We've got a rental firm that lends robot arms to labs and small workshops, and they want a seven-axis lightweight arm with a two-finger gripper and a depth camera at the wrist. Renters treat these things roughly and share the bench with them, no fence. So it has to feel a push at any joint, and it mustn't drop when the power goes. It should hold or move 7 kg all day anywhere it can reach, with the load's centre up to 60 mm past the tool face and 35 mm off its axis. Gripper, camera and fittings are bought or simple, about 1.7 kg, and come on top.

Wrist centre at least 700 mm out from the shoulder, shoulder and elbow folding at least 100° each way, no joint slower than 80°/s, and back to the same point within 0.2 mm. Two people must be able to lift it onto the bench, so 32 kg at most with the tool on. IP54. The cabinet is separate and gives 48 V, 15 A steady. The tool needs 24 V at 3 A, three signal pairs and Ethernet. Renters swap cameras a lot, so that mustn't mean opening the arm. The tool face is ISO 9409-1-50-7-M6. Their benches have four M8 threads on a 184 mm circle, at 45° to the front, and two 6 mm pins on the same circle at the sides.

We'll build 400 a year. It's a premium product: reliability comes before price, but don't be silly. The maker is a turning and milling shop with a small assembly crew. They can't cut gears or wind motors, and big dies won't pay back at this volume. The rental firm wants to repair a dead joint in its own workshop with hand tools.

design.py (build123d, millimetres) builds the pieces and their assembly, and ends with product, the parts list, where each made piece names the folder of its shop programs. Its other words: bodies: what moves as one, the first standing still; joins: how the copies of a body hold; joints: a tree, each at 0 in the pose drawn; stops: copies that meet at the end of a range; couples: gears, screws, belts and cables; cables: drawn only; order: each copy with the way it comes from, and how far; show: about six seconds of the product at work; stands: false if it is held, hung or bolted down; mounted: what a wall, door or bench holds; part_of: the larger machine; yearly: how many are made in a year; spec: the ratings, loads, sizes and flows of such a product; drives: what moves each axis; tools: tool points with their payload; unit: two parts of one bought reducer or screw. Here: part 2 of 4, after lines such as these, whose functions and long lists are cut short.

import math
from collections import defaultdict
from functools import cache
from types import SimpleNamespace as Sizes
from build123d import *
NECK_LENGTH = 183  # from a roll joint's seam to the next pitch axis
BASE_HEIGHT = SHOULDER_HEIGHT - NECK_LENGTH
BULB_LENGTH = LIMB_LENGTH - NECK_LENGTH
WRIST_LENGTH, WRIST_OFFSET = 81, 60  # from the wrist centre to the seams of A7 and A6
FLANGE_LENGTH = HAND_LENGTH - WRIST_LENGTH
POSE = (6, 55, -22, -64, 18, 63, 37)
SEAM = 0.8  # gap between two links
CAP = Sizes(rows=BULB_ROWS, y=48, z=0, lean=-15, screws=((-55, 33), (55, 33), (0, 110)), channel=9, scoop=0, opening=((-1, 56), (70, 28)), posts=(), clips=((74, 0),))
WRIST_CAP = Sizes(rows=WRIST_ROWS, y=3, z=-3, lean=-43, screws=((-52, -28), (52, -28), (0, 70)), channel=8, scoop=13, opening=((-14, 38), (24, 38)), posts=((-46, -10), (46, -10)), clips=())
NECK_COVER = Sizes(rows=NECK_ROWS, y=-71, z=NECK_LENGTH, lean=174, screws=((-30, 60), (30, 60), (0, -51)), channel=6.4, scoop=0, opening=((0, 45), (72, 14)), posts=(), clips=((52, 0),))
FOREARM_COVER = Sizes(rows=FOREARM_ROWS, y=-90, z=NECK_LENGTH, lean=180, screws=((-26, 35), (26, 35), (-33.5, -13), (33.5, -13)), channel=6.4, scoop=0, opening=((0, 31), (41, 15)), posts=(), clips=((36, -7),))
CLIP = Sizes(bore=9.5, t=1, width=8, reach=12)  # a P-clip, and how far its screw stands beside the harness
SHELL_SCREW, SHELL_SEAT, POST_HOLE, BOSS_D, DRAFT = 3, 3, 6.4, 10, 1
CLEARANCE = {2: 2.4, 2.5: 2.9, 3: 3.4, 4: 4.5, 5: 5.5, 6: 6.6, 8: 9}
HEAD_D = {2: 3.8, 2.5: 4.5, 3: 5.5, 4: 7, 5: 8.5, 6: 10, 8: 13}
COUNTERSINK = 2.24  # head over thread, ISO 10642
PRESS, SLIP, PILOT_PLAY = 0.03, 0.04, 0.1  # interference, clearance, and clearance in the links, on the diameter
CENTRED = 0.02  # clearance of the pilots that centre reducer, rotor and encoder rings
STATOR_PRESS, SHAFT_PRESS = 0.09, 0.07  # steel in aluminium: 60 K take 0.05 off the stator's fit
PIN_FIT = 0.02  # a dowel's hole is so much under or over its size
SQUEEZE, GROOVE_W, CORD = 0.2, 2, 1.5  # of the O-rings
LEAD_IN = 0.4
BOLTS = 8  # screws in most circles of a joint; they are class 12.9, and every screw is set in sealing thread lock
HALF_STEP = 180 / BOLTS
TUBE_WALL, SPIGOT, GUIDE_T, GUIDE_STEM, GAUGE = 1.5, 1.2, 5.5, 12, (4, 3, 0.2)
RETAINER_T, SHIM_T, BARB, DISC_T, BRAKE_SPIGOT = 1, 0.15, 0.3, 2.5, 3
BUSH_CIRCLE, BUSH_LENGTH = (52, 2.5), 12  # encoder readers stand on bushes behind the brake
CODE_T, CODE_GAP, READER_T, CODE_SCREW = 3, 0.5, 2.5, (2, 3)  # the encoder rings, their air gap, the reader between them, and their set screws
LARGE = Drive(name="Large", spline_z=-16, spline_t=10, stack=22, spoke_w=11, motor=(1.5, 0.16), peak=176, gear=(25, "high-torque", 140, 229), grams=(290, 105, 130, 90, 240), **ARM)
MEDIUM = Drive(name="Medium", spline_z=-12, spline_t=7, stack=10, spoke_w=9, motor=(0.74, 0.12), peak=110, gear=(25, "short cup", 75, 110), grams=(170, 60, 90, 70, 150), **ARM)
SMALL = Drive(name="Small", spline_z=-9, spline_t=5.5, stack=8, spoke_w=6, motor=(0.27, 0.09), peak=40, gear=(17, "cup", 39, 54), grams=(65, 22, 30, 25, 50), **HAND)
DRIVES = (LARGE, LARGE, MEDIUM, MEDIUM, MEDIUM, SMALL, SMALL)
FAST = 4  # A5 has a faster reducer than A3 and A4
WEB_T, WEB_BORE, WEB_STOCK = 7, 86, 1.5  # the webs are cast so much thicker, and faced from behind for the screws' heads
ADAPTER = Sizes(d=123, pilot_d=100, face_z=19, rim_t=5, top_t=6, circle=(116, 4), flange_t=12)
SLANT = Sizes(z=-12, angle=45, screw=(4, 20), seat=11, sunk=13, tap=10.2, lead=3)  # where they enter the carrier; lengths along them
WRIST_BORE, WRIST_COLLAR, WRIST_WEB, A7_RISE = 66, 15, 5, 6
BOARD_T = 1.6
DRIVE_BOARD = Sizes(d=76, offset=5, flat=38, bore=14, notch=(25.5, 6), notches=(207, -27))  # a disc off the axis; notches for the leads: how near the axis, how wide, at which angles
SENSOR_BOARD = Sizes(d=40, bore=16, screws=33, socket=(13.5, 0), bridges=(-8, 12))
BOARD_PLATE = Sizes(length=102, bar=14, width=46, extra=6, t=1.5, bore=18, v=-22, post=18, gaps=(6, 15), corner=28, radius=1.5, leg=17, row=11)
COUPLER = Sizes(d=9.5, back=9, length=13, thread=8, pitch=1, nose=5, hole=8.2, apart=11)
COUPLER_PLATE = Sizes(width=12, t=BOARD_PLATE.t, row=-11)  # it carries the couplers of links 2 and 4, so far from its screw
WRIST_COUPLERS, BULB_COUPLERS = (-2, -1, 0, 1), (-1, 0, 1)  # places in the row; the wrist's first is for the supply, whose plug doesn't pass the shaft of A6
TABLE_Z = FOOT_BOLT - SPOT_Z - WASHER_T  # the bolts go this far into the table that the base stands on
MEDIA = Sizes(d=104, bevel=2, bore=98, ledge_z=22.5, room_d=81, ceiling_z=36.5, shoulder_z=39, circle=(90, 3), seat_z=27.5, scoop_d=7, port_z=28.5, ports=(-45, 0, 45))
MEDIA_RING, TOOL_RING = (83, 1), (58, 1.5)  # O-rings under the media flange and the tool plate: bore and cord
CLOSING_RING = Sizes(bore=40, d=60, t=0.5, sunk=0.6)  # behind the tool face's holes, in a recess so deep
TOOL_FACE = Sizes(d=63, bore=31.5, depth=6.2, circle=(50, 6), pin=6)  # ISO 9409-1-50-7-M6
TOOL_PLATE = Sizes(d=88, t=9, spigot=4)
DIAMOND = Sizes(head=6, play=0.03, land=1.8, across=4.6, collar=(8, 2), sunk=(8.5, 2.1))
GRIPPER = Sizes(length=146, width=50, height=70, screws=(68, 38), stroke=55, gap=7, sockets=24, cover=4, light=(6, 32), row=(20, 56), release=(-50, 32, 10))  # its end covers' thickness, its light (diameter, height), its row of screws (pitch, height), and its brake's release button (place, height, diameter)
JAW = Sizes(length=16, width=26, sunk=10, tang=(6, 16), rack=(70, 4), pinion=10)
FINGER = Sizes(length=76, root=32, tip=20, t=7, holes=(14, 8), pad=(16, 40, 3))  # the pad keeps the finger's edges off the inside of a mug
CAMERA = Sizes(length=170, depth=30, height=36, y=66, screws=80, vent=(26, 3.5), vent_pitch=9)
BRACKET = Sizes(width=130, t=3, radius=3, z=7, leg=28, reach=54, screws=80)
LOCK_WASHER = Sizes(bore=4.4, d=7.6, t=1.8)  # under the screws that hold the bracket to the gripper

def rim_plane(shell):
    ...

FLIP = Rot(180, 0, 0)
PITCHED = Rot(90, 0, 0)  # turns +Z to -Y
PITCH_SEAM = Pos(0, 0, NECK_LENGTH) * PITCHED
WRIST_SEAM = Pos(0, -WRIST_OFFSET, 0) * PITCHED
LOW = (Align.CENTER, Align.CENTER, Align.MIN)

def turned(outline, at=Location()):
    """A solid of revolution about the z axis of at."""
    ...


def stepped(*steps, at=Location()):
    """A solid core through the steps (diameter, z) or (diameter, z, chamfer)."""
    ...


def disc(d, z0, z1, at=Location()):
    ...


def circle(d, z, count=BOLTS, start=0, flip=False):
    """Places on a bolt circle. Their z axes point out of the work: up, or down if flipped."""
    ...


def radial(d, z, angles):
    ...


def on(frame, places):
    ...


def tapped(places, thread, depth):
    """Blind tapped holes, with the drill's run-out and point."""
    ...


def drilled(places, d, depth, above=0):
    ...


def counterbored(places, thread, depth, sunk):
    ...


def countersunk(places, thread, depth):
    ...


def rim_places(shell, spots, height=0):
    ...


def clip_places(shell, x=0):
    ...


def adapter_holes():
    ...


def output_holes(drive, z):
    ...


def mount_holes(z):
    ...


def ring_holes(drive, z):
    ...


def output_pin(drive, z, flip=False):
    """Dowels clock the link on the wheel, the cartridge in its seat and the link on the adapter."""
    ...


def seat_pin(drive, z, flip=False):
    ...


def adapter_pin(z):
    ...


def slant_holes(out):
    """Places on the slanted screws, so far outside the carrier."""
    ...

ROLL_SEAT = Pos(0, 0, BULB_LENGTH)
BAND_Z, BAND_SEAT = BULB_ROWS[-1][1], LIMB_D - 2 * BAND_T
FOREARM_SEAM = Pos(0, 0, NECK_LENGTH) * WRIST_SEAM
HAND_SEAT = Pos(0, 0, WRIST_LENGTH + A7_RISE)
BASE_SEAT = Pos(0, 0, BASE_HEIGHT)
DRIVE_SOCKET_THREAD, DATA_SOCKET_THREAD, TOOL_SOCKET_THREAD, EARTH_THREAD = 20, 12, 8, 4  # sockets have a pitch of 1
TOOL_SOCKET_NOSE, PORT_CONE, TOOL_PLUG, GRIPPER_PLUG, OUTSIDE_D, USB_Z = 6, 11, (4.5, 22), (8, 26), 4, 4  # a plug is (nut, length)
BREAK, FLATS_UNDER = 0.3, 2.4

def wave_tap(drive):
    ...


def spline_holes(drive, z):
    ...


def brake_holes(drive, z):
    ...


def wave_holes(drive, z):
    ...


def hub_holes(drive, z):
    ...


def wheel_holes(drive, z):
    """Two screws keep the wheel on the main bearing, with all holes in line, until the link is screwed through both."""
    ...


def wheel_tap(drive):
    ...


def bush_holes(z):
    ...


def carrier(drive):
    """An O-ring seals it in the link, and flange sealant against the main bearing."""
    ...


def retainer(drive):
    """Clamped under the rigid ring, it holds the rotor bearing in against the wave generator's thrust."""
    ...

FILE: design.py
def hub_outline(drive):
    """From the rear: seats of encoder ring, rear bearing, brake disc, rotor and front bearing, and the wave generator's pilot. Inside: shaft seal and tail bearing."""
    code, slide, brake, rotor = drive.rear[0] - 1 - CENTRED, drive.rear[0] - CENTRED, drive.rotor_bore - 1 - 2 * SLIP, drive.rotor_bore - SLIP
    flange, collar, seat, pilot = drive.rotor_bore + 3, drive.bearing[0] + 3.5, drive.bearing[0] + PRESS / 2, drive.bearing[0] - CENTRED
    bore, seal, tail = drive.tube_d + 1.5, drive.shaft_seal[1], drive.tail[1] - PRESS / 2
    end, stop_z, tail_z = drive.motor_code_z - CODE_T, drive.brake_z + drive.rear[2] + 0.5, drive.brake_z + drive.tail[2]
    seal_z = drive.seal_z + drive.shaft_seal[2]
    return [(code, end, BREAK), (code, drive.motor_code_z), (slide, drive.motor_code_z, 0.2), (slide, stop_z), (brake, stop_z, 0.2), (brake, drive.disc_z), (rotor, drive.disc_z, 0.2), (rotor, drive.stator_z),
            (flange, drive.stator_z), (flange, drive.bearing_z - 1), (collar, drive.bearing_z - 1), (collar, drive.bearing_z), (seat, drive.bearing_z), (seat, drive.floor_z - 0.5),
            (pilot, drive.floor_z), (pilot, drive.hub_z, BREAK), (bore, drive.hub_z), (bore, drive.bearing_z), (seal - 2, drive.bearing_z - 1), (seal - 2, seal_z), (seal, seal_z), (seal, tail_z, BREAK),
            (tail, tail_z), (tail, drive.brake_z), (tail + 0.2, drive.brake_z - 0.5), (tail + 0.2, end, BREAK)]


def hub_flats(drive):
    """What is milled off the hub's rear for the two flats that drive the brake disc."""
    return [Rot(0, 0, angle) * Pos((drive.rotor_bore - FLATS_UNDER) / 2, 0, drive.disc_z) * Box(5, 20, 20, align=(Align.MIN, Align.CENTER, Align.MAX), mode=Mode.PRIVATE) for angle in (0, 180)]


def rotor_hub(drive):
    with BuildPart() as part:
        add(turned(hub_outline(drive)))
        add(hub_flats(drive), mode=Mode.SUBTRACT)
        add(tapped(wave_holes(drive, drive.hub_z), drive.wave_circle[1], wave_tap(drive)), mode=Mode.SUBTRACT)
    return part.part


TUBE_LIP, WINDOW_CORNER, PIERCE_D = 2, 2, 2.5


def wheel_outline(drive):
    lip, seat, top = drive.wheel_z - drive.proud + 0.5, drive.head_d - SHAFT_PRESS, drive.output_z
    return [(drive.wheel_d - PILOT_PLAY, lip, 0.2), (drive.wheel_d - PILOT_PLAY, top, LEAD_IN), (drive.tube_bore, top, BREAK), (drive.tube_bore, top - TUBE_LIP), (seat, top - TUBE_LIP),
            (seat, drive.wheel_z, BREAK), (drive.split_d - 1 + CENTRED, drive.wheel_z), (drive.split_d - 1 + CENTRED, lip, 0.2)]


def windows(drive):
    """The four windows between the spokes."""
    with BuildSketch() as sketch:
        Circle(drive.window_d / 2)
        Circle(drive.hub_d / 2, mode=Mode.SUBTRACT)
        with PolarLocations(0, 2, angular_range=180):
            Rectangle(drive.wheel_d, drive.spoke_w, mode=Mode.SUBTRACT)
        fillet(sketch.vertices(), WINDOW_CORNER)
    return sketch.sketch


def spoke_radius(drive):
    return (drive.hub_d + drive.window_d) / 4


def gauge_radius(drive):
    """The gauges lie at the spokes' roots, where these bend most."""
    return math.sqrt((drive.hub_d / 2 + WINDOW_CORNER) ** 2 - (drive.spoke_w / 2 + WINDOW_CORNER) ** 2) + GAUGE[0] / 2 + 0.1


def sensor_wheel(drive):
    """The torque sensor: a hub and a rim, joined by four pierced spokes."""
    thread = drive.hub_circle[1]
    with BuildPart() as wheel:
        add(turned(wheel_outline(drive)))
        extrude(windows(drive), drive.output_z, mode=Mode.SUBTRACT)
        add(drilled(circle(2 * spoke_radius(drive), drive.output_z, 4), PIERCE_D, drive.wheel_t), mode=Mode.SUBTRACT)
        add(counterbored(hub_holes(drive, drive.output_z), thread, drive.wheel_t, drive.hub_sunk), mode=Mode.SUBTRACT)
        add(counterbored(wheel_holes(drive, drive.output_z), drive.wheel_screw[0], drive.wheel_t, drive.wheel_screw[0] + 0.2), mode=Mode.SUBTRACT)
        add(drilled(output_holes(drive, drive.output_z), CLEARANCE[drive.inner_circle[1]], drive.wheel_t), mode=Mode.SUBTRACT)
        add(drilled(output_pin(drive, drive.output_z), drive.pin[0] - PIN_FIT, drive.wheel_t), mode=Mode.SUBTRACT)
    return wheel.part


def shaft_outline(drive, stock=0):
    """From the rear: the output encoder's seat, the ground journal in tail bearing and seal (with stock a side), the cup's pilot, and the head that is pressed into the wheel."""
    top, end, cup_z = drive.output_z - TUBE_LIP, drive.output_code_z - CODE_T, drive.wheel_z - drive.boss_t
    code, slide, pilot, room = drive.tube_d - 1 - CENTRED, drive.tube_d - CENTRED + 2 * stock, drive.head_d - CENTRED, drive.tube_bore + 2 * BARB + 0.2
    return [(code, end, 0.2), (code, drive.output_code_z), (slide, drive.output_code_z, 0.2), (slide, cup_z - 1), (pilot, cup_z), (pilot, drive.wheel_z), (drive.head_d, drive.wheel_z + 0.3),
            (drive.head_d, top, BREAK), (room, top), (room, top - 1), (drive.tube_bore, top - 2), (drive.tube_bore, end, BREAK)]


def output_shaft(drive):
    with BuildPart() as part:
        add(turned(shaft_outline(drive)))
    return part.part


GUIDE_SCREW = 2


def guide_outline(drive):
    """z = 0 is the top of the sensor wheel; the flange stands clear of the spokes and the screws' heads, and a barb catches under the wheel's lip."""
    stem, barb, catch, under, top = drive.tube_bore + 0.08, drive.tube_bore + 2 * BARB, -TUBE_LIP - 0.1, drive.guide_lift + 0.5, drive.guide_t - 0.5
    foot = drive.hub_circle[0] - HEAD_D[drive.hub_circle[1]] - 1 if drive.guide_lift else drive.hub_d - 2
    return [(stem, -GUIDE_STEM, LEAD_IN), (stem, catch - 1.6), (barb, catch - 0.4), (barb, catch), (stem, catch), (stem, 0), (foot, 0), (foot, under), (SENSOR_BOARD.d - 2, under), (SENSOR_BOARD.d - 2, top, BREAK),
            (SENSOR_BOARD.bore + 3, top), (drive.guide_bore, drive.guide_lift + 1.2), (drive.guide_bore, -GUIDE_STEM, BREAK)]


def guide_holes(drive):
    return circle(SENSOR_BOARD.screws, drive.guide_t - 0.5, 2, 90)


def cable_guide(drive):
    with BuildPart() as part:
        add(turned(guide_outline(drive)))
        add(drilled(guide_holes(drive), GUIDE_SCREW, GUIDE_T), mode=Mode.SUBTRACT)
    return part.part


def adapter_outline():
    rim, top, seat = ADAPTER.face_z - ADAPTER.rim_t, LARGE.output_z + ADAPTER.top_t, LARGE.wheel_d
    return [(ADAPTER.d, rim, BREAK), (ADAPTER.d, ADAPTER.face_z, 0.6), (ADAPTER.pilot_d - PILOT_PLAY, ADAPTER.face_z), (ADAPTER.pilot_d - PILOT_PLAY, top, 0.6), (LARGE.ring_bore, top, BREAK),
            (LARGE.ring_bore, LARGE.output_z), (seat, LARGE.output_z), (seat, rim, LEAD_IN)]


def make_link_adapter():
    """On the roll joints it overhangs the bearing, so that the link is screwed on from below."""
    with BuildPart() as part:
        add(turned(adapter_outline()))
        add(drilled(output_holes(LARGE, LARGE.output_z + ADAPTER.top_t), CLEARANCE[LARGE.inner_circle[1]], ADAPTER.top_t), mode=Mode.SUBTRACT)
        add(drilled(adapter_holes(), CLEARANCE[ADAPTER.circle[1]], 0, ADAPTER.rim_t + 1), mode=Mode.SUBTRACT)
        add(drilled(output_pin(LARGE, LARGE.output_z + ADAPTER.top_t), LARGE.pin[0] + PIN_FIT, ADAPTER.top_t), mode=Mode.SUBTRACT)
        add(drilled(adapter_pin(ADAPTER.face_z - ADAPTER.rim_t), LARGE.pin[0] - PIN_FIT, ADAPTER.rim_t), mode=Mode.SUBTRACT)
    return part.part


def make_drive_board():
    with BuildPart() as board:
        extrude(drive_board_outline(), BOARD_T)
        with PolarLocations(BUSH_CIRCLE[0] / 2, 4, 45):
            Hole(2.7 / 2)
    return board.part


def drive_board_outline():
    near, width = DRIVE_BOARD.notch
    with BuildSketch() as sketch:
        with Locations((0, DRIVE_BOARD.offset)):
            Circle(DRIVE_BOARD.d / 2)
        Rectangle(2 * DRIVE_BOARD.d, 2 * DRIVE_BOARD.flat, mode=Mode.INTERSECT)
        Circle(DRIVE_BOARD.bore / 2, mode=Mode.SUBTRACT)
        with Locations(*[Rot(0, 0, angle) * Pos(near + 10, 0) for angle in DRIVE_BOARD.notches]):
            RectangleRounded(20, width, 2, mode=Mode.SUBTRACT)
    return sketch.sketch


def make_sensor_board():
    with BuildPart() as board:
        Cylinder(SENSOR_BOARD.d / 2, BOARD_T, align=LOW)
        Hole(SENSOR_BOARD.bore / 2)
        with Locations(*[(place.position.X, place.position.Y) for place in guide_holes(LARGE)]):
            Hole(CLEARANCE[GUIDE_SCREW] / 2)
    return board.part


PLATE_LEG = Pos(0, BOARD_PLATE.corner, BOARD_PLATE.t / 2) * Rot(WRIST_CAP.lean, 0, 0)  # square to the axis of A6; y runs along the leg, in the middle of the sheet
PLATE_CORNER = 4


def make_board_plate():
    posts, half, t = [(x, v - BOARD_PLATE.v) for x, v in WRIST_CAP.posts], BOARD_PLATE.width / 2, BOARD_PLATE.t
    tip = [tuple((PLATE_LEG * Pos(0, BOARD_PLATE.leg, side * t / 2)).position)[1:] for side in (-1, 1)]
    mitre = t / 2 * math.tan(math.radians(-WRIST_CAP.lean / 2))
    inner, outer = (BOARD_PLATE.corner - mitre, 0), (BOARD_PLATE.corner + mitre, t)
    with BuildPart() as plate:
        with BuildSketch(Plane.YZ.offset(-half)) as side:
            Polygon((-half, 0), inner, *tip, outer, (-half, t), align=None)
            fillet(side.vertices().sort_by_distance(inner)[0], BOARD_PLATE.radius)
            fillet(side.vertices().sort_by_distance(outer)[0], BOARD_PLATE.radius + t)
        extrude(amount=BOARD_PLATE.width + BOARD_PLATE.extra, dir=(1, 0, 0))
        across = plate.edges().filter_by(lambda edge: abs(edge.length - t) < 0.001).sort_by(Axis.Y)
        fillet(across[:2] + across[-2:], PLATE_CORNER)
        with BuildSketch():
            with Locations((0, posts[0][1])):
                SlotOverall(BOARD_PLATE.length, BOARD_PLATE.bar)
        extrude(amount=t)
        Hole(BOARD_PLATE.bore / 2)
        with Locations(*posts):
            Hole(CLEARANCE[SHELL_SCREW] / 2)
        with PolarLocations(BUSH_CIRCLE[0] / 2, 4, 45):
            Hole(CLEARANCE[BUSH_CIRCLE[1]] / 2)
        add(drilled([PLATE_LEG * Pos(-k * COUPLER.apart, BOARD_PLATE.row) for k in WRIST_COUPLERS], COUPLER.hole, t, t), mode=Mode.SUBTRACT)
    return plate.part


def make_coupler_plate():
    """In the frame of the lug that it is screwed to."""
    half, row = COUPLER_PLATE.width / 2, COUPLER_PLATE.row
    left, inner, right = -CLIP.reach - half, half - CLIP.reach, COUPLER.apart + half
    with BuildPart() as plate:
        with BuildSketch() as outline:
            Polygon((left, row - half), (right, row - half), (right, row + half), (inner, row + half), (inner, half), (left, half), align=None)
            fillet(outline.vertices(), 2)
        extrude(amount=COUPLER_PLATE.t)
        with Locations((-CLIP.reach, 0)):
            Hole(CLEARANCE[SHELL_SCREW] / 2)
        with Locations(*[(k * COUPLER.apart, row) for k in BULB_COUPLERS]):
            Hole(COUPLER.hole / 2)
    return plate.part


def make_large_carrier():
    return carrier(LARGE)


def make_large_rotor_hub():
    return rotor_hub(LARGE)


def make_large_sensor_wheel():
    return sensor_wheel(LARGE)


def make_large_output_shaft():
    return output_shaft(LARGE)


def make_arm_cable_guide():
    return cable_guide(LARGE)


def make_arm_bearing_retainer():
    return retainer(LARGE)


def make_medium_carrier():
    return carrier(MEDIUM)


def make_medium_rotor_hub():
    return rotor_hub(MEDIUM)


def make_medium_sensor_wheel():
    return sensor_wheel(MEDIUM)


def make_medium_output_shaft():
    return output_shaft(MEDIUM)


def make_small_carrier():
    return carrier(SMALL)


def make_small_rotor_hub():
    return rotor_hub(SMALL)


def make_small_sensor_wheel():
    return sensor_wheel(SMALL)


def make_small_output_shaft():
    return output_shaft(SMALL)


def make_wrist_cable_guide():
    return cable_guide(SMALL)


def make_wrist_bearing_retainer():
    return retainer(SMALL)


# ---------------------------------------------------------------- cartridges: bought parts
def ring(bore, d, z0, z1, edge=BREAK):
    with BuildPart() as part:
        add(turned([(bore, z0, edge), (d, z0, edge), (d, z1, edge), (bore, z1, edge)]))
    return part.part


def ball_ring(size, outer):
    bore, d, width = size
    race = 0.32 * (d - bore)
    return ring(bore + race + 0.4, d, 0, width) if outer else ring(bore, bore + race, 0, width)


def main_outer_ring(drive):
    thread, split = drive.outer_circle[1], drive.split_d
    with BuildPart() as part:
        add(turned([(split, drive.ring_t), (split, SPIGOT + 0.3), (split + 2, SPIGOT + 0.3), (split + 2, 0, BREAK), (drive.ring_d, 0, LEAD_IN), (drive.ring_d, drive.ring_t, LEAD_IN)]))
        add(counterbored(ring_holes(drive, drive.ring_t), thread, drive.ring_t, thread + 0.2), mode=Mode.SUBTRACT)
    return part.part


def main_inner_ring(drive):
    """It turns with the cup, so an O-ring in its bore shuts the grease in, at the cup's stiff end."""
    cord, z = drive.cup_ring[1], drive.cup_ring_z
    with BuildPart() as part:
        add(turned([(drive.ring_bore, drive.proud, BREAK), (drive.split_d - 0.2, drive.proud), (drive.split_d - 0.2, drive.ring_t), (drive.split_d - 1, drive.ring_t),
                    (drive.split_d - 1, drive.wheel_z, BREAK), (drive.ring_bore, drive.wheel_z, BREAK)]))
        add(disc(drive.cup_d + 2 * cord * (1 - SQUEEZE), z - 2 * cord / 3, z + 2 * cord / 3), mode=Mode.SUBTRACT)
        add(drilled(output_holes(drive, drive.wheel_z), drive.inner_circle[1], drive.ring_t), mode=Mode.SUBTRACT)
        add(drilled(wheel_holes(drive, drive.wheel_z), drive.wheel_screw[0], wheel_tap(drive)), mode=Mode.SUBTRACT)
    return part.part


def rigid_ring(drive):
    top = drive.spline_z + drive.spline_t
    with BuildPart() as part:
        add(ring(drive.cup_d + 0.4, drive.spline_d, drive.spline_z, top))
        add(drilled(spline_holes(drive, top), CLEARANCE[drive.spline_circle[1]], drive.spline_t), mode=Mode.SUBTRACT)
    return part.part


def flexible_cup(drive):
    """Its bore sits on the output shaft's head; flange sealant closes the joint."""
    top, boss, skin = drive.wheel_z - SHIM_T, drive.hub_d - 1, 0.5
    with BuildPart() as part:
        add(turned([(drive.head_d, top, BREAK), (boss, top), (boss, top - 1.5), (drive.cup_d, top - 1.5, 1), (drive.cup_d, drive.spline_z + 0.5), (drive.cup_d - 2 * skin, drive.spline_z + 0.5),
                    (drive.cup_d - 2 * skin, top - 1.5 - skin, 0.8), (boss, top - 1.5 - skin), (boss, top - drive.boss_t), (drive.head_d, top - drive.boss_t)]))
        add(drilled(hub_holes(drive, top), drive.hub_circle[1], drive.boss_t), mode=Mode.SUBTRACT)
    return part.part


def friction_shim(drive):
    """Diamond-coated, between cup and wheel: the eight screws then hold over three times the peak torque."""
    with BuildPart() as part:
        Cylinder((drive.hub_d - 1) / 2, SHIM_T, align=LOW)
        Hole((drive.head_d + 0.5) / 2)
        with PolarLocations(drive.hub_circle[0] / 2, BOLTS, HALF_STEP):
            Hole(CLEARANCE[drive.hub_circle[1]] / 2)
    return part.part


def wave_generator(drive):
    """Its socket is centred on the rotor hub's pilot, and its foot holds the front bearing on the hub."""
    socket_d, foot, cam_z, thread = drive.bearing[0], drive.bearing[0] + 3.5, drive.wave_z - drive.wave_t, drive.wave_circle[1]
    with BuildPart() as part:
        add(turned([(drive.tube_d + 1.5, drive.hub_z), (socket_d, drive.hub_z), (socket_d, drive.floor_z, BREAK), (foot, drive.floor_z), (foot, cam_z),
                    (drive.cup_d - 1.2, cam_z, 0.5), (drive.cup_d - 1.2, drive.wave_z, 0.8), (drive.tube_d + 1.5, drive.wave_z)]))
        add(counterbored(wave_holes(drive, drive.wave_z), thread, drive.wave_t, thread + 0.2), mode=Mode.SUBTRACT)
    return part.part


def stator(drive):
    front, back, coil = drive.stator_z, drive.stator_z - drive.stack, drive.stator_d - 3
    with BuildPart() as part:
        add(turned([(drive.gap_d, front), (drive.gap_d + 1, front + drive.winding, 1), (coil, front + drive.winding, 1), (coil, front), (drive.stator_d, front, BREAK),
                    (drive.stator_d, back), (coil, back), (coil, back - drive.winding, 1), (drive.gap_d + 1, back - drive.winding, 1), (drive.gap_d, back)]))
    return part.part


def rotor(drive):
    return ring(drive.rotor_bore, drive.gap_d - 1, drive.stator_z - drive.stack - 2, drive.stator_z)


LEAD_HOLE = 4


def brake_body(drive):
    """Magnet, springs, armature and back plate round the friction disc. Its spigot sits in the carrier's seat for the stator, and its back holds the rotor's rear bearing."""
    thread, bore, pocket, spigot, seat = drive.brake_circle[1], drive.rotor_bore + 1, drive.disc_d + 0.4, drive.stator_d - STATOR_PRESS - CENTRED, drive.rear[1] - PRESS / 2
    front, tip, seat_z = drive.rear_z + 1, drive.rear_z + BRAKE_SPIGOT, drive.brake_z + drive.rear[2]
    near, far = drive.disc_z + 0.2, drive.disc_z - DISC_T - 0.2
    with BuildPart() as part:
        add(turned([(seat, drive.brake_z, BREAK), (drive.body_d, drive.brake_z, LEAD_IN), (drive.body_d, drive.rear_z), (spigot, drive.rear_z), (spigot, tip, BREAK), (drive.stator_d - 2.5, tip),
                    (drive.stator_d - 2.5, front), (bore, front), (bore, near), (pocket, near), (pocket, far), (drive.rear[1] - 2, far), (drive.rear[1] - 2, seat_z), (seat, seat_z)]))
        add(counterbored(brake_holes(drive, drive.brake_z), thread, drive.brake_t + 1, thread + 0.2), mode=Mode.SUBTRACT)
        add(drilled(bush_holes(drive.brake_z), BUSH_CIRCLE[1], 6), mode=Mode.SUBTRACT)
        add(disc(LEAD_HOLE, drive.brake_z, tip, Pos(drive.lead_r, 0)), mode=Mode.SUBTRACT)
    return part.part


def brake_disc(drive):
    """It floats on the hub's flats, between armature and back plate."""
    with BuildPart() as part:
        with BuildSketch(Plane.XY.offset(drive.disc_z - DISC_T)):
            Circle((drive.rotor_bore - 1) / 2)
            Rectangle(drive.rotor_bore - FLATS_UNDER + 2 * SLIP, drive.rotor_bore, mode=Mode.INTERSECT)
        bore = extrude(amount=DISC_T, mode=Mode.PRIVATE)
        add(disc(drive.disc_d, drive.disc_z - DISC_T, drive.disc_z))
        add(bore, mode=Mode.SUBTRACT)
    return part.part


def code_bores(drive):
    """Of the motor's encoder ring and the output's."""
    return drive.rear[0] - 1, drive.tube_d - 1


def code_screw(d):
    return radial(d, -CODE_T / 2, [0])


def code_ring(drive, bore):
    """A set screw holds it against its shoulder, so that it comes off for work on the brake. The output's has a long hub, which shuts the tail bearing in."""
    with BuildPart() as part:
        add(ring(bore, drive.code_d, -CODE_T, 0, 0.1))
        if bore < drive.tube_d:
            add(ring(drive.tube_d + 0.1, drive.tube_d + 2, -1, drive.brake_z - drive.output_code_z - 0.1, 0.1))
        add(drilled(code_screw(drive.code_d), CODE_SCREW[0], (drive.code_d - bore) / 2 + 1), mode=Mode.SUBTRACT)
    return part.part


READER = Sizes(near=13, far=30, span=114, z=-2 * CODE_GAP - CODE_T - READER_T, bush=5)


def make_encoder_reader():
    """A curved board on two bushes; z = 0 is the back of the brake."""
    with BuildPart() as part:
        with BuildSketch(Plane.XZ.rotated((0, 0, 90 - READER.span / 2))):
            with Locations((READER.near, READER.z)):
                Rectangle(READER.far - READER.near, READER_T, align=Align.MIN)
        revolve(axis=Axis.Z, revolution_arc=READER.span)
        add(drilled(bush_holes(0)[:2], READER.bush, 0, BUSH_LENGTH))
        add(drilled(bush_holes(0)[:2], CLEARANCE[BUSH_CIRCLE[1]], 0, BUSH_LENGTH), mode=Mode.SUBTRACT)
    return part.part


def make_strain_gauge():
    with BuildPart() as part:
        Box(*GAUGE, align=LOW)
    return part.part


def lip_seal(drive):
    shaft, seat, width = drive.seal
    with BuildPart() as part:
        add(turned([(seat + 0.3, 0), (seat + 0.3, width, LEAD_IN), (shaft + 2, width), (shaft - 0.5, width / 2), (shaft - 0.5, width / 2 - 0.6), (shaft + 2, width / 2), (seat - 3, width - 1.5), (seat - 3, 0)]))
    return part.part


def shaft_seal(drive):
    """Between rotor hub and output shaft; its lip faces the grease, on +z."""
    shaft, seat, width = drive.shaft_seal
    with BuildPart() as part:
        add(turned([(seat + 0.2, 0), (seat + 0.2, width, BREAK), (seat - 1.4, width), (seat - 1.4, 0.8), (shaft + 1.8, 0.8), (shaft + 0.8, width - 0.5), (shaft - 0.4, width - 0.9), (shaft + 0.8, 0)]))
    return part.part


def o_ring(bore, cord):
    with BuildPart() as part:
        Torus((bore + cord) / 2, cord / 2)
    return part.part


def spacer(thread, length, male):
    """A hexagon spacer on z = 0, tapped above, with a stud below."""
    with BuildPart() as part:
        with BuildSketch():
            RegularPolygon(thread / 2 + 1.1, 6, major_radius=False)
        extrude(amount=length)
        add(disc(thread, length - min(length, 7), length), mode=Mode.SUBTRACT)
        if male:
            add(stepped((thread, -male, BREAK), (thread, 0)))
    return part.part


@cache
def screw(standard, thread, length):
    """z = 0 is the face that bears on the work, or the top of a countersunk head."""
    tip = [(0, -length), (thread, -length, 0.12 * thread)]
    head, height = {"ISO4762": (HEAD_D.get(thread), thread), "ISO7380": (1.9 * thread, 0.55 * thread), "ISO10642": (COUNTERSINK * thread, 0)}[standard]
    crown = [(thread, (thread - head) / 2), (head, 0)] if standard == "ISO10642" else [(thread, 0), (head, 0), (head, height, (0.1 if standard == "ISO4762" else 0.4) * thread)]
    with BuildPart() as part:
        add(turned([*tip, *crown, (0, height)]))
        with BuildSketch(Plane.XY.offset(height)):
            RegularPolygon(0.36 * thread, 6, major_radius=False)
        extrude(amount=-0.45 * thread, mode=Mode.SUBTRACT)
    return part.part


def set_screw(thread, length):
    """z = 0 is its top."""
    with BuildPart() as part:
        add(stepped((thread, -length, 0.12 * thread), (thread, 0)))
        with BuildSketch():
            RegularPolygon(0.225 * thread, 6, major_radius=False)
        extrude(amount=-0.6 * thread, mode=Mode.SUBTRACT)
    return part.part


def make_washer():
    return ring(8.4, 16, 0, 1.6, 0.05)


def make_lock_washer():
    """A wedge-lock pair, glued as one; its cams and teeth are left out"""
    return ring(LOCK_WASHER.bore, LOCK_WASHER.d, 0, LOCK_WASHER.t, 0.1)


def dowel(d, length):
    with BuildPart() as part:
        add(stepped((d, 0, d / 10), (d, length, d / 10)))
    return part.part


def make_diamond_pin():
    """z = 0 is the tool face. The spigot centres the plate; the head is relieved toward it, along x, and only clocks the plate. The gripper shuts the collar in."""
    d, head, (collar, high), seat = TOOL_FACE.pin, TOOL_FACE.pin - DIAMOND.play, DIAMOND.collar, TOOL_PLATE.t - DIAMOND.sunk[1]
    with BuildPart() as pin:
        add(stepped((head, -DIAMOND.head, d / 10), (head, 0), (d, LEAD_IN), (d, seat), (collar, seat), (collar, seat + high, BREAK)))
        with BuildSketch():
            edge = math.sqrt(head ** 2 - DIAMOND.land ** 2) / 2
            Polygon((DIAMOND.across / 2, 0), (DIAMOND.land / 2, edge), (d, d), (d, -d), (DIAMOND.land / 2, -edge), align=None)
            mirror(about=Plane.YZ)
        extrude(amount=DIAMOND.head, dir=(0, 0, -1), mode=Mode.SUBTRACT)
    return pin.part


def make_harness_clip():
    """z = 0 is its foot, and the harness runs along y."""
    radius = CLIP.bore / 2 + CLIP.t
    with BuildPart() as clip:
        with BuildSketch(Plane.XZ):
            Rectangle(CLIP.reach + CLIP.width / 2, 2 * CLIP.t, align=(Align.MAX, Align.MIN))
            with Locations((0, radius)):
                Circle(radius)
                Circle(CLIP.bore / 2, mode=Mode.SUBTRACT)
        extrude(amount=CLIP.width / 2, both=True)
        with Locations((-CLIP.reach, 0)):
            Hole(CLEARANCE[SHELL_SCREW] / 2)
    return clip.part


def make_coupler_socket():
    """Its threaded nose goes through the plate; z = 0 is the middle of the sheet."""
    face = COUPLER_PLATE.t / 2
    with BuildPart() as body:
        add(stepped((COUPLER.d - 1, -face - COUPLER.back, LEAD_IN), (COUPLER.d - 1, -face - COUPLER.nose), (COUPLER.d, -face - COUPLER.nose, BREAK), (COUPLER.d, -face), (COUPLER.thread, -face), (COUPLER.thread, face + COUPLER.nose, BREAK)))
    return body.part


def make_coupler_plug():
    """Its nut draws the socket against the plate."""
    face, nut = COUPLER_PLATE.t / 2, COUPLER.nose + 1
    with BuildPart() as body:
        add(stepped((COUPLER.d, face), (COUPLER.d, face + nut + 1, BREAK), (COUPLER.d - 1, face + nut + 1), (COUPLER.d - 1, face + COUPLER.length, LEAD_IN)))
        add(disc(COUPLER.thread, face, face + nut), mode=Mode.SUBTRACT)
    return body.part


def grommet(bore, neck, t):
    lip = neck + 1.6
    with BuildPart() as part:
        add(turned([(bore, -1.2, 0.4), (lip, -1.2, 0.6), (lip, 0), (neck, 0), (neck, t), (lip, t), (lip, t + 1.2, 0.6), (bore, t + 1.2, 0.4)]))
    return part.part


def make_board_grommet():
    """It guards the board's edge, and the harness turns loose in it."""
    return grommet(DRIVE_BOARD.bore - 2, DRIVE_BOARD.bore, BOARD_T)


def make_plate_grommet():
    return grommet(BOARD_PLATE.bore - 3, BOARD_PLATE.bore, BOARD_PLATE.t)


# ---------------------------------------------------------------- media flange and tool
FLANGE_TOP = A7_RISE + SMALL.output_z  # the sensor wheel's face, from the seam of A7
FLANGE_CARRIER = Sizes(skirt_z=10, top_t=4, boss_d=70, tap=6)


def flange_carrier_outline():
    d, skirt, top, seat = MEDIA.bore - PILOT_PLAY, FLANGE_CARRIER.skirt_z, FLANGE_TOP + FLANGE_CARRIER.top_t, SMALL.seal[1]
    room_z = A7_RISE + SMALL.ring_t + 1
    return [(d, skirt, BREAK), (d, MEDIA.ledge_z, 0.6), (FLANGE_CARRIER.boss_d, MEDIA.ledge_z), (FLANGE_CARRIER.boss_d, top, LEAD_IN), (SMALL.ring_bore, top, BREAK), (SMALL.ring_bore, FLANGE_TOP),
            (SMALL.wheel_d, FLANGE_TOP), (SMALL.wheel_d, room_z, LEAD_IN), (SMALL.ring_d + 2, room_z), (SMALL.ring_d + 2, skirt + SMALL.seal[2]), (seat, skirt + SMALL.seal[2]), (seat, skirt, LEAD_IN)]


def media_holes(z):
    return circle(MEDIA.circle[0], z, start=HALF_STEP)


def face_groove(bore, cord):
    """Middle diameter, width and depth of the groove for an O-ring in a face."""
    return bore + cord, cord + 0.5, cord * (1 - SQUEEZE)


def grooved(size, at):
    d, width, depth = face_groove(*size)
    return turned([(d - width, 0), (d + width, 0), (d + width, -depth), (d - width, -depth)], at)


def make_flange_carrier():
    with BuildPart() as part:
        add(turned(flange_carrier_outline()))
        add(grooved(MEDIA_RING, Pos(0, 0, MEDIA.ledge_z)), mode=Mode.SUBTRACT)
        add(drilled(output_holes(SMALL, FLANGE_TOP + FLANGE_CARRIER.top_t), CLEARANCE[SMALL.inner_circle[1]], FLANGE_CARRIER.top_t), mode=Mode.SUBTRACT)
        add(drilled(output_pin(SMALL, FLANGE_TOP + FLANGE_CARRIER.top_t), SMALL.pin[0] + PIN_FIT, FLANGE_CARRIER.top_t), mode=Mode.SUBTRACT)
        add(tapped(media_holes(MEDIA.ledge_z), MEDIA.circle[1], FLANGE_CARRIER.tap), mode=Mode.SUBTRACT)
    return part.part


def media_outline():
    floor, seat = FLANGE_LENGTH - TOOL_FACE.depth, MEDIA.ceiling_z + CLOSING_RING.sunk
    inner, outer = CLOSING_RING.bore - 2 * PILOT_PLAY, CLOSING_RING.d + 2 * PILOT_PLAY
    return [(MEDIA.d, SEAM, MEDIA.bevel), (MEDIA.d, MEDIA.ledge_z), (MEDIA.d - 3, MEDIA.shoulder_z - 6), (MEDIA.d - 8, MEDIA.shoulder_z - 2), (MEDIA.d - 17, MEDIA.shoulder_z),
            (TOOL_FACE.d - SLIP, MEDIA.shoulder_z), (TOOL_FACE.d - SLIP, FLANGE_LENGTH, 0.6), (TOOL_FACE.bore, FLANGE_LENGTH, LEAD_IN), (TOOL_FACE.bore, floor), (0, floor), (0, MEDIA.ceiling_z),
            (inner, MEDIA.ceiling_z), (inner, seat), (outer, seat), (outer, MEDIA.ceiling_z), (MEDIA.room_d, MEDIA.ceiling_z),
            (MEDIA.room_d, MEDIA.ledge_z), (MEDIA.bore, MEDIA.ledge_z), (MEDIA.bore, SEAM, LEAD_IN)]


def tool_holes(z):
    return circle(TOOL_FACE.circle[0], z)


PORT_D, PORT_DEPTH = MEDIA.d - 2, 12


def make_media_flange():
    with BuildPart() as flange:
        add(turned(media_outline()))
        add(drilled(tool_holes(FLANGE_LENGTH)[1:], TOOL_FACE.circle[1], FLANGE_LENGTH - MEDIA.ceiling_z), mode=Mode.SUBTRACT)
        add(drilled(tool_holes(FLANGE_LENGTH)[:1], TOOL_FACE.pin, FLANGE_LENGTH - MEDIA.ceiling_z), mode=Mode.SUBTRACT)
        add(drilled(media_holes(MEDIA.seat_z), MEDIA.scoop_d, 0, 15), mode=Mode.SUBTRACT)
        add(drilled(media_holes(MEDIA.seat_z), CLEARANCE[MEDIA.circle[1]], MEDIA.seat_z - MEDIA.ledge_z), mode=Mode.SUBTRACT)
        port = stepped((TOOL_SOCKET_THREAD, -PORT_DEPTH), (TOOL_SOCKET_THREAD, (TOOL_SOCKET_THREAD - PORT_CONE) / 2), (PORT_CONE + 4, 2))
        add([port.moved(place) for place in radial(PORT_D, MEDIA.port_z, MEDIA.ports)], mode=Mode.SUBTRACT)
    return flange.part


def make_closing_ring():
    """Glued in behind the tool face, it shuts the holes there."""
    with BuildPart() as part:
        Cylinder(CLOSING_RING.d / 2, CLOSING_RING.t, align=LOW)
        Hole(CLOSING_RING.bore / 2)
    return part.part


def tool_plate_outline():
    spigot = TOOL_FACE.bore - SLIP
    return [(0, -TOOL_PLATE.spigot), (spigot, -TOOL_PLATE.spigot, 0.6), (spigot, 0), (TOOL_PLATE.d, 0, 0.6), (TOOL_PLATE.d, TOOL_PLATE.t, 0.6), (0, TOOL_PLATE.t)]


def gripper_holes(z):
    return [Pos(x * GRIPPER.screws[0] / 2, y * GRIPPER.screws[1] / 2, z) for x in (-1, 1) for y in (-1, 1)]


PLATE_SUNK = 0.3


def make_tool_plate():
    with BuildPart() as plate:
        add(turned(tool_plate_outline()))
        add(grooved(TOOL_RING, FLIP), mode=Mode.SUBTRACT)
        add(countersunk(tool_holes(TOOL_PLATE.t - PLATE_SUNK)[1::2], TOOL_FACE.circle[1], TOOL_PLATE.t), mode=Mode.SUBTRACT)
        add(drilled(tool_holes(TOOL_PLATE.t)[:1], TOOL_FACE.pin - PIN_FIT, TOOL_PLATE.t), mode=Mode.SUBTRACT)
        add(drilled(tool_holes(TOOL_PLATE.t)[:1], *DIAMOND.sunk), mode=Mode.SUBTRACT)
        add(drilled(gripper_holes(TOOL_PLATE.t), 4, TOOL_PLATE.t), mode=Mode.SUBTRACT)
    return plate.part


GRIPPER_FOOT, GRIPPER_NOSE = 12, 10  # under the heads of its screws; its sockets
GRIPPER_SOCKETS = [Pos(GRIPPER.length / 2, side * GRIPPER.sockets / 2, 16) * Rot(0, 90, 0) for side in (-1, 1)]  # 24 V, and signals


def bracket_holes(y):
    return [Pos(x * BRACKET.screws / 2, y, BRACKET.z + BRACKET.leg - 7) * Rot(-90, 0, 0) for x in (-1, 1)]

def sunk_heads(places, thread=2.5):
    """What is missing round and in the heads of a bought unit's own screws."""
    with BuildPart() as gap:
        with BuildSketch():
            Circle(HEAD_D[thread] / 2 + 0.4)
            Circle(HEAD_D[thread] / 2, mode=Mode.SUBTRACT)
            RegularPolygon(0.36 * thread, 6, major_radius=False)
        extrude(amount=-1)
    return [solid.moved(place) for place in places for solid in gap.solids()]


def make_gripper_body():
    """z = 0 is its mounting face; the jaws run in a T-slot along x."""
    slot, top = 2 * (GRIPPER.stroke + JAW.length), GRIPPER.height
    with BuildPart() as body:
        Box(GRIPPER.length, GRIPPER.width, top, align=LOW)
        chamfer(body.edges().filter_by(Axis.Z), 2)
        for width, z0, z1 in ((JAW.width - 6, top - 3, top), (JAW.width, top - JAW.sunk, top - 3), (2 * JAW.rack[1] + JAW.pinion + 1, top - JAW.sunk - JAW.rack[1], top - 3)):
            with Locations((0, 0, z0 - 0.05)):
                Box(slot, width + 0.1, z1 - z0 + 0.1, align=LOW, mode=Mode.SUBTRACT)
        add(disc(JAW.pinion / 2 + SLIP, top - 2 * JAW.sunk - JAW.rack[1], top - JAW.sunk), mode=Mode.SUBTRACT)
        add(counterbored(gripper_holes(top), 4, top, top - GRIPPER_FOOT), mode=Mode.SUBTRACT)
        add(drilled(bracket_holes(GRIPPER.width / 2), 4, 8), mode=Mode.SUBTRACT)
        add(drilled(GRIPPER_SOCKETS, DATA_SOCKET_THREAD, 0, GRIPPER_NOSE))
        for side in (-1, 1):
            with BuildSketch(Plane.YZ.offset(side * (GRIPPER.length / 2 - GRIPPER.cover))):
                with Locations((0, top / 2)):
                    Rectangle(GRIPPER.width + 2, top + 2)
                    Rectangle(GRIPPER.width - 1, top - 1, mode=Mode.SUBTRACT)
            extrude(amount=SEAM / 2, both=True, mode=Mode.SUBTRACT)
        front = Pos(0, -GRIPPER.width / 2) * PITCHED
        add(stepped((GRIPPER.light[0], 0), (GRIPPER.light[0], 1, 0.8), at=front * Pos(0, GRIPPER.light[1])))
        button = front * Pos(*GRIPPER.release[:2])
        add(drilled([button], GRIPPER.release[2] + 1, 2), mode=Mode.SUBTRACT)
        add(disc(GRIPPER.release[2], -3, -0.5, button))
        heads = [front * Pos(k * GRIPPER.row[0], GRIPPER.row[1]) for k in (-1.5, -0.5, 0.5, 1.5)]
        heads += [Rot(0, 0, angle) * Pos(GRIPPER.length / 2, y * (GRIPPER.width / 2 - 5), z) * Rot(0, 90, 0) for angle in (0, 180) for y in (-1, 1) for z in (5, top - 5)]
        add(sunk_heads(heads), mode=Mode.SUBTRACT)
    return body.part


def finger_holes(x):
    return [Pos(x, y * FINGER.holes[0] / 2, FINGER.holes[1]) * Rot(0, 90, 0) for y in (-1, 1)]


def make_gripper_jaw():
    """x = 0 is the gripping face and z = 0 the gripper's underside."""
    tang, rack, flank = JAW.tang, JAW.rack, (JAW.pinion / 2 + 0.05, JAW.pinion / 2 + JAW.rack[1])
    with BuildPart() as jaw:
        for (x0, x1), (y0, y1), (z0, z1) in (((0, JAW.length), (-JAW.width / 2, JAW.width / 2), (-JAW.sunk, -3)), ((0, JAW.length), (3 - JAW.width / 2, JAW.width / 2 - 3), (-3, 1)),
                                             ((JAW.length - tang[0], JAW.length), (-JAW.width / 2, JAW.width / 2), (1, tang[1])),
                                             ((JAW.length - rack[0] - 2, JAW.length), flank, (-JAW.sunk - rack[1], -JAW.sunk - 0.3)), ((0, JAW.length), flank, (-JAW.sunk - 1, -JAW.sunk))):
            with Locations((x0, y0, z0)):
                Box(x1 - x0, y1 - y0, z1 - z0, align=Align.MIN)
        add(drilled(on(Pos(0, 0, 1), finger_holes(JAW.length)), CLEARANCE[4], tang[0]), mode=Mode.SUBTRACT)
    return jaw.part


def make_gripper_pinion():
    """At its pitch circle, between the racks of both jaws; z = 0 is the gripper's underside."""
    floor = -JAW.sunk - JAW.rack[1]
    with BuildPart() as pinion:
        add(stepped((JAW.pinion / 2, floor - JAW.sunk), (JAW.pinion / 2, floor), (JAW.pinion, floor), (JAW.pinion, -JAW.sunk - 0.3)))
    return pinion.part


def finger_outline():
    with BuildSketch() as sketch:
        with BuildLine():
            Polyline((-FINGER.root / 2, 0), (FINGER.root / 2, 0), (FINGER.root / 2, 24), (FINGER.tip / 2, FINGER.length), (-FINGER.tip / 2, FINGER.length), (-FINGER.root / 2, 24), close=True)
        make_face()
        fillet(sketch.vertices().group_by(Axis.Y)[-1], 5)
    return sketch.sketch


def finger_holes_flat():
    return [Pos(x * FINGER.holes[0] / 2, FINGER.holes[1], FINGER.t) for x in (-1, 1)]


def make_finger():
    with BuildPart() as finger:
        extrude(finger_outline(), FINGER.t)
        add(drilled(finger_holes_flat(), 4, FINGER.t), mode=Mode.SUBTRACT)
    return finger.part


def make_finger_pad():
    with BuildPart() as pad:
        with BuildSketch():
            RectangleRounded(*FINGER.pad[:2], 3)
        extrude(amount=FINGER.pad[2])
    return pad.part


def camera_holes(z):
    return [Pos(x * CAMERA.screws / 2, CAMERA.y, z) * FLIP for x in (-1, 1)]


def make_camera_bracket():
    """In the gripper's frame: one leg lies on its side, the other carries the camera."""
    y, z, t = GRIPPER.width / 2, BRACKET.z, BRACKET.t
    with BuildPart() as bracket:
        with BuildSketch(Plane.YZ) as side:
            with BuildLine():
                Polyline((y, z), (y + BRACKET.reach, z), (y + BRACKET.reach, z + t), (y + t, z + t), (y + t, z + BRACKET.leg), (y, z + BRACKET.leg), close=True)
            make_face()
            fillet(side.vertices().sort_by_distance((y + t, z + t, 0))[0], BRACKET.radius)
            fillet(side.vertices().sort_by_distance((y, z, 0))[0], BRACKET.radius + t)
        extrude(amount=BRACKET.width / 2, both=True)
        add(drilled(bracket_holes(y + t) + camera_holes(z), CLEARANCE[4], t), mode=Mode.SUBTRACT)
    return bracket.part


def make_camera():
    """A bar that looks along the fingers; in the gripper's frame."""
    z = BRACKET.z + BRACKET.t
    with BuildPart() as camera:
        with BuildSketch(Plane.XY.offset(z)):
            with Locations((0, CAMERA.y)):
                RectangleRounded(CAMERA.length, CAMERA.depth, 5)
        extrude(amount=CAMERA.height)
        fillet(camera.faces().sort_by(Axis.Z)[0].edges(), 3)
        add(drilled([Pos(x, CAMERA.y, z + CAMERA.height) for x in (-38, 12, 38)], 14, 1.5), mode=Mode.SUBTRACT)
        add(drilled(camera_holes(z), 4, 8), mode=Mode.SUBTRACT)
        for side in (-1, 1):
            with BuildSketch(Plane.YZ.offset(side * CAMERA.length / 2)):
                with Locations((CAMERA.y, z + CAMERA.height / 2)), GridLocations(CAMERA.vent_pitch, 0, 2, 1):
                    SlotOverall(*CAMERA.vent, rotation=90)
            extrude(amount=2, both=True, mode=Mode.SUBTRACT)
    return camera.part


# ---------------------------------------------------------------- where every copy goes, in the order of assembly
def link_frames():
    """Base, links 1 to 6 and the flange. Links 3 and 4 are links 1 and 2 turned half round."""
    a = POSE
    moves = (Pos(0, 0, TABLE_Z) * Rot(0, 0, -90), Pos(0, 0, BASE_HEIGHT) * Rot(0, 0, a[0]), Pos(0, 0, NECK_LENGTH) * Rot(0, a[1], 0), ROLL_SEAT * Rot(0, 0, a[2] + 180), Pos(0, 0, NECK_LENGTH) * Rot(0, a[3], 0),
             ROLL_SEAT * Rot(0, 0, a[4] + 180), Pos(0, 0, NECK_LENGTH) * Rot(0, a[5], 0), Pos(0, 0, WRIST_LENGTH) * Rot(0, 0, a[6]))
    frames = [moves[0]]
    for move in moves[1:]:
        frames.append(frames[-1] * move)
    return frames


FRAME = link_frames()
LINK = ("base", "link 1", "link 2", "link 3", "link 4", "link 5", "link 6", "flange")
# For each axis: the link that houses its cartridge and its seat there, and the link that its output is screwed to
HOUSED = ((0, BASE_SEAT), (2, PITCHED), (2, ROLL_SEAT), (4, PITCHED), (4, ROLL_SEAT), (6, WRIST_SEAM), (6, HAND_SEAT))
DRIVEN = ((1, Location()), (1, PITCH_SEAM), (3, Location()), (3, PITCH_SEAM), (5, Location()), (5, FOREARM_SEAM), (7, Pos(0, 0, A7_RISE)))
GRIPPER_AT = FRAME[7] * Pos(0, 0, FLANGE_LENGTH + TOOL_PLATE.t)
PLACES, BODIES, JOINS, DRIVE_PARTS = defaultdict(list), defaultdict(list), [], {}
UP, DOWN = (0, 0, 1), (0, 0, -1)


def point(frame, *xyz):
    return [round(v, 3) for v in (frame * Pos(*xyz)).position]


def way(frame, direction=UP):
    return [round(v, 6) for v in (frame * Pos(direction)).position - frame.position]


def copies(piece, body, *places):
    names = [f"{piece}-{len(PLACES[piece]) + k + 1}" for k in range(len(places))]
    PLACES[piece] += places
    BODIES[body] += names
    return names


def put(names, frame=None, direction=UP, travel=60):
    return {"put": names, "from": way(frame, direction), "travel": travel} if frame else {"put": names}


def group(name, steps, *how):
    return [{"group": name, "steps": steps}, put([f"@{name}"], *how)]


def screws(thread, length, body, places, kind="Screw"):
    return put(copies(f"{kind} M{thread}x{length}", body, *places), places[0], UP, length + 2)


def join(first, second, how):
    JOINS.extend([a, second[0], how] for a in first)


def pinned(drive, body, holder, place, direction):
    """A dowel pressed half into its holder."""
    d, length = drive.pin
    pin = copies(f"Dowel pin {d}x{length}", body, place * Pos(0, 0, -length / 2))
    join(pin, holder, "press")
    return put(pin, place, direction, length)


def board_place(axis):
    """An arm cartridge's drive board, with its plugs toward the roomy side of the link."""
    link, seat = HOUSED[axis]
    return FRAME[link] * seat * Pos(0, 0, DRIVES[axis].board_z) * Rot(0, 180, 0)


def cartridge(axis):
    """The steps that build one drive on the bench. Sealed bearings, the shaft seal and the O-ring round the cup close the reducer's grease chamber."""
    drive, name = DRIVES[axis], f"A{axis + 1}"
    (housing, seat), (link, face) = HOUSED[axis], DRIVEN[axis]
    fixed, out, spin, at, to = LINK[housing], LINK[link], f"{name} rotor", FRAME[housing] * seat, FRAME[link] * face
    size, kind, gear = drive.name, drive.kind, "Fast" if axis == FAST else drive.name
    back, sunk = at * Rot(0, 0, drive.lead_turn), lambda thread: thread + 0.2

    def ball_bearing(which, outer, inner, z):
        return copies(f"{kind} {which} bearing outer", outer, at * Pos(0, 0, z)), copies(f"{kind} {which} bearing inner", inner, at * Pos(0, 0, z))

    def encoder_ring(which, body, z, bore):
        place, (thread, length) = back * Pos(0, 0, z), CODE_SCREW
        grub = on(place, code_screw(bore - CENTRED + 2 * length))
        return [put(copies(f"{kind} {which} encoder ring", body, place), at, DOWN), {**screws(thread, length, body, grub, "Set screw"), "travel": drive.code_d / 2}]

    carrier_, hub, wheel = copies(f"{size} carrier", fixed, at), copies(f"{size} rotor hub", spin, at), copies(f"{size} sensor wheel", out, to)
    bearing, rear, tail = ball_bearing("rotor", fixed, spin, drive.bearing_z), ball_bearing("rear", fixed, spin, drive.brake_z), ball_bearing("tail", spin, out, drive.brake_z)
    main = copies(f"{kind} main bearing outer", fixed, at), copies(f"{kind} main bearing inner", out, to)
    brake = copies(f"{size} brake", fixed, back), copies(f"{size} brake disc", spin, at)
    stator_, rotor_ = copies(f"{size} stator", fixed, at), copies(f"{size} rotor", spin, at)
    wave, cup = copies(f"{gear} wave generator", spin, at), copies(f"{gear} flexspline", out, to)
    shaft, guide = copies(f"{size} output shaft", out, to), copies(f"{kind} cable guide", out, to * Pos(0, 0, drive.output_z))
    lip = copies(f"{kind} shaft seal", spin, at * Pos(0, 0, drive.seal_z))
    flanks = [to * spoke * Rot(side * 90, 0, 0) * Pos(0, 0, drive.spoke_w / 2) for spoke in circle(2 * gauge_radius(drive), drive.wheel_z + drive.wheel_t / 2, 4) for side in (1, -1)]
    gauges = copies("Strain gauge", out, *flanks)
    for pair in ((bearing[0], carrier_), (bearing[1], hub), (rear[0], brake[0]), (tail[0], hub), (lip, hub), (stator_, carrier_), (shaft, wheel), (guide, shaft)):
        join(*pair, "press")
    for pair in ((gauges, wheel), (rotor_, hub)):
        join(*pair, "glue")
    join(guide, wheel, "snap")
    DRIVE_PARTS[axis] = Sizes(motor=stator_ + rotor_, gear=wave + cup)

    board_z, spline_top, (seat_d, groove_z) = drive.output_z + drive.guide_t - 0.5, drive.spline_z + drive.spline_t, drive.groove
    seal = copies(f"O-ring {seat_d - 2 * CORD:g}x{CORD}", fixed, at * Pos(0, 0, groove_z + GROOVE_W / 2))
    cup_ring = copies("O-ring {}x{}".format(*drive.cup_ring), out, to * Pos(0, 0, drive.cup_ring_z))
    steps = [put(carrier_), {"put": seal, "in_place": "opened"}, pinned(drive, fixed, carrier_, at * seat_pin(drive, -drive.front_t)[0], DOWN), put(bearing[0] + bearing[1], at), put(stator_, at, DOWN),
             *group(f"{name} rotor", [put(hub), put(rotor_, at, DOWN), put(lip, at, DOWN), put(tail[0] + tail[1], at, DOWN)], at, DOWN, 80),
             put(copies(f"{kind} bearing retainer", fixed, at * Pos(0, 0, drive.floor_z)), at),
             put(wave, at), screws(drive.wave_circle[1], drive.wave_screw, spin, on(at, wave_holes(drive, drive.wave_z - sunk(drive.wave_circle[1])))),
             put(copies(f"{gear} circular spline", fixed, at), at), screws(drive.spline_circle[1], {LARGE: 20, MEDIUM: 16, SMALL: 12}[drive], fixed, on(at, spline_holes(drive, spline_top))),
             put(cup, at), put(copies(f"{kind} friction shim", out, to * Pos(0, 0, drive.wheel_z - SHIM_T)), at),
             *group(f"{name} main bearing", [put(main[0] + main[1]), {"put": cup_ring, "in_place": "opened"}], at)]
    if drive is not SMALL:
        steps += [screws(drive.outer_circle[1], drive.ring_screw, fixed, on(at, ring_holes(drive, drive.ring_t - sunk(drive.outer_circle[1]))))]
    steps += [*group(f"{name} sensor", [put(wheel), pinned(drive, out, wheel, to * output_pin(drive, drive.output_z)[0], UP), *[{"put": [gauge], "path": [[0.5 * v for v in way(flank)], [15 * v for v in way(to)]]} for gauge, flank in zip(gauges, flanks)], put(shaft, at, DOWN, 20)], at, UP, 120),
              screws(*drive.wheel_screw, out, on(to, wheel_holes(drive, drive.output_z - sunk(drive.wheel_screw[0])))),
              screws(drive.hub_circle[1], drive.hub_screw, out, on(to, hub_holes(drive, drive.output_z - drive.hub_sunk))),
              put(guide, at), put(copies("Sensor board", out, to * Pos(0, 0, board_z)), at),
              screws(GUIDE_SCREW, 6, out, on(to * Pos(0, 0, drive.output_z + BOARD_T), guide_holes(drive))),
              *group(f"{name} brake", [put(brake[0] + brake[1]), put(rear[0] + rear[1], at, DOWN)], at, DOWN),
              screws(drive.brake_circle[1], 12 if drive is SMALL else 16, fixed, on(at, brake_holes(drive, drive.brake_z + sunk(drive.brake_circle[1])))),
              *encoder_ring("motor", spin, drive.motor_code_z, code_bores(drive)[0]),
              put(copies("Encoder reader", fixed, *[back * Pos(0, 0, drive.brake_z) * Rot(0, 0, angle) for angle in (0, 180)]), at, DOWN),
              *encoder_ring("output", out, drive.output_code_z, code_bores(drive)[1])]
    if drive is SMALL:
        return steps + [screws(BUSH_CIRCLE[1], 16, fixed, on(at, bush_holes(drive.board_z)))]
    board, eyelet = (copies(piece, fixed, board_place(axis)) for piece in ("Drive board", "Board grommet"))
    join(eyelet, board, "snap")
    return steps + [*group(f"{name} board", [put(board), put(eyelet, at, DOWN, 10)], at, DOWN), screws(BUSH_CIRCLE[1], 18, fixed, on(at, bush_holes(drive.board_z - BOARD_T)))]


def roll_unit(axis, piece):
    """A roll cartridge with its adapter, the link that it turns, and the seal."""
    drive, (link, _) = DRIVES[axis], DRIVEN[axis]
    to, body = FRAME[link], LINK[link]
    adapter = copies("Link adapter", body, to)
    steps = cartridge(axis) + group(f"A{axis + 1} adapter", [put(adapter), pinned(drive, body, adapter, to * adapter_pin(ADAPTER.face_z - 0.5)[0], DOWN)], to)
    steps += [screws(drive.inner_circle[1], drive.output_screw, body, on(to, output_holes(drive, drive.output_z + ADAPTER.top_t)))]
    casting, seal = copies(piece, body, to), copies("Arm seal", body, to * Pos(0, 0, SEAM))
    join(seal, casting, "press")
    steps += [put(casting, to), screws(ADAPTER.circle[1], 12, body, on(to * Pos(0, 0, -ADAPTER.rim_t), adapter_holes())), put(seal, to, DOWN, 100)]
    return group(f"A{axis + 1} unit", steps, to, UP, 110), casting


def pitch_joint(axis, casting, housing):
    """The seal, then the link with its cartridges, then the screws through the cover's opening."""
    drive, (link, face) = DRIVES[axis], DRIVEN[axis]
    to, web = FRAME[link] * face, WRIST_WEB if drive is SMALL else WEB_T
    seal = copies(f"{drive.kind} seal", LINK[link], to * Pos(0, 0, SEAM))
    join(seal, casting, "press")
    return [put(seal, to, DOWN), *group(LINK[link + 1], housing, to, DOWN), screws(drive.inner_circle[1], drive.output_screw, LINK[link], on(to, output_holes(drive, drive.output_z + web)))]


def bulb(axis):
    link = HOUSED[axis][0]
    at = FRAME[link] * PITCHED
    return [put(copies("Bulb link", LINK[link], FRAME[link])), *group(f"A{axis + 1} drive", cartridge(axis), at, UP, 110),
            screws(LARGE.outer_circle[1], 16, LINK[link], on(at, mount_holes(-LARGE.front_t - WEB_T)))]


def banded(link):
    at = FRAME[link] * ROLL_SEAT
    steps = [screws(*SLANT.screw, LINK[link], [place]) for place in on(at, slant_holes(SLANT.seat))]
    band = copies("Band", LINK[link], FRAME[link] * Pos(0, 0, BAND_Z + 0.5))
    join(band, [f"Bulb link-{link // 2}"], "clamp")  # it grips by its own spring, between the walls of its groove
    return steps + [{"put": band, "in_place": "opened"}]


PLATE_SEAT = rim_plane(WRIST_CAP).location * Pos(0, BOARD_PLATE.v, BOARD_PLATE.post)
PLATE_AT = FRAME[6] * PLATE_SEAT
WRIST_BOARDS = [PLATE_AT * Pos(0, 0, BOARD_PLATE.t + BOARD_PLATE.gaps[0] + k * (BOARD_T + BOARD_PLATE.gaps[1])) for k in (0, 1)]


def wrist():
    body, thread, corners = LINK[6], BUSH_CIRCLE[1], circle(BUSH_CIRCLE[0], 0, 4, 45)
    steps = [put(copies("Wrist housing", body, FRAME[6]))]
    for axis in (5, 6):
        at = FRAME[6] * HOUSED[axis][1]
        steps += [*group(f"A{axis + 1} drive", cartridge(axis), at, UP, 80), screws(SMALL.outer_circle[1], SMALL.ring_screw, body, on(at, ring_holes(SMALL, SMALL.ring_t - SMALL.outer_circle[1] - 0.2)))]
    plate, eyelet = copies("Board plate", body, PLATE_AT), copies("Plate grommet", body, PLATE_AT)
    join(eyelet, plate, "snap")
    stack = [put(plate), put(eyelet, PLATE_AT, UP, 10), put(copies("Short spacer", body, *on(PLATE_AT * Pos(0, 0, BOARD_PLATE.t), corners)), PLATE_AT),
             screws(thread, 4, body, [place * FLIP for place in on(PLATE_AT, corners)]), put(copies("Drive board", body, WRIST_BOARDS[0]), PLATE_AT),
             put(copies("Long spacer", body, *on(WRIST_BOARDS[0] * Pos(0, 0, BOARD_T), corners)), PLATE_AT), put(copies("Drive board", body, WRIST_BOARDS[1]), PLATE_AT),
             screws(thread, 6, body, on(WRIST_BOARDS[1] * Pos(0, 0, BOARD_T), corners))]
    return steps + [put(copies("Plate post", body, *on(FRAME[6], rim_places(WRIST_CAP, WRIST_CAP.posts))), PLATE_AT), *group("wrist boards", stack, PLATE_AT),
                    screws(SHELL_SCREW, 6, body, on(FRAME[6], rim_places(WRIST_CAP, WRIST_CAP.posts, BOARD_PLATE.post + BOARD_PLATE.t)))]


def clipped(shell, before=14, after=14):
    """Two corners (y, z) of the harness, before and after its clip, going away from the pitch axis."""
    return [tuple((clip_places(shell)[0] * Pos(0, step, CLIP.bore / 2 + CLIP.t)).position)[1:] for step in (-before, after)]


# The middle of each row of couplers in its link; z points along the harness, toward the tool.
BULB_ROW, WRIST_ROW = clip_places(CAP)[0] * Pos(0, COUPLER_PLATE.row, COUPLER_PLATE.t / 2) * Rot(0, 180, 0), PLATE_SEAT * PLATE_LEG * Pos(0, BOARD_PLATE.row) * Rot(0, 0, 180)
ROWS = {2: BULB_ROW, 4: BULB_ROW, 6: WRIST_ROW}


def in_line(row, before, after):
    """Two corners (y, z) of the harness, before and after its couplers."""
    return [tuple((row * Pos(0, 0, step)).position)[1:] for step in (-before, after)]


# The harness's corners (y, z) in each link, from one hollow shaft to the next. It is held only at the clips and couplers, and lies slack between them.
NECK_WAY = ((0, 24), (0, 52), *clipped(NECK_COVER)[::-1], (-77, NECK_LENGTH), (-24, NECK_LENGTH))
FOREARM_WAY = ((0, 24), (0, 46), (-60, 70), (-77.5, 126), *clipped(FOREARM_COVER, 9, 7)[::-1], (-95, NECK_LENGTH), (-78, NECK_LENGTH))
WRIST_WAY = ((-11, 0), (-4, 0), *in_line(WRIST_ROW, 14, 24), (45, 21), (0, 21), (0, 35))
WAYS = {1: NECK_WAY, 3: NECK_WAY, 5: FOREARM_WAY, 6: WRIST_WAY,
        **{link: ((-DRIVES[link - 1].board_z, 0), (102, 0), *in_line(BULB_ROW, 34, 22), (0, 112), (0, BULB_LENGTH + DRIVES[link].board_z)) for link in (2, 4)}}
HANDED = (1, 1, 1, -1, -1, 1, 1, 1)  # links 3 and 4 are turned half round
PARTED = 3  # the couplers lie before this corner


def coupler_place(link, k):
    return FRAME[link] * ROWS[link] * Pos(k * COUPLER.apart * HANDED[link], 0)
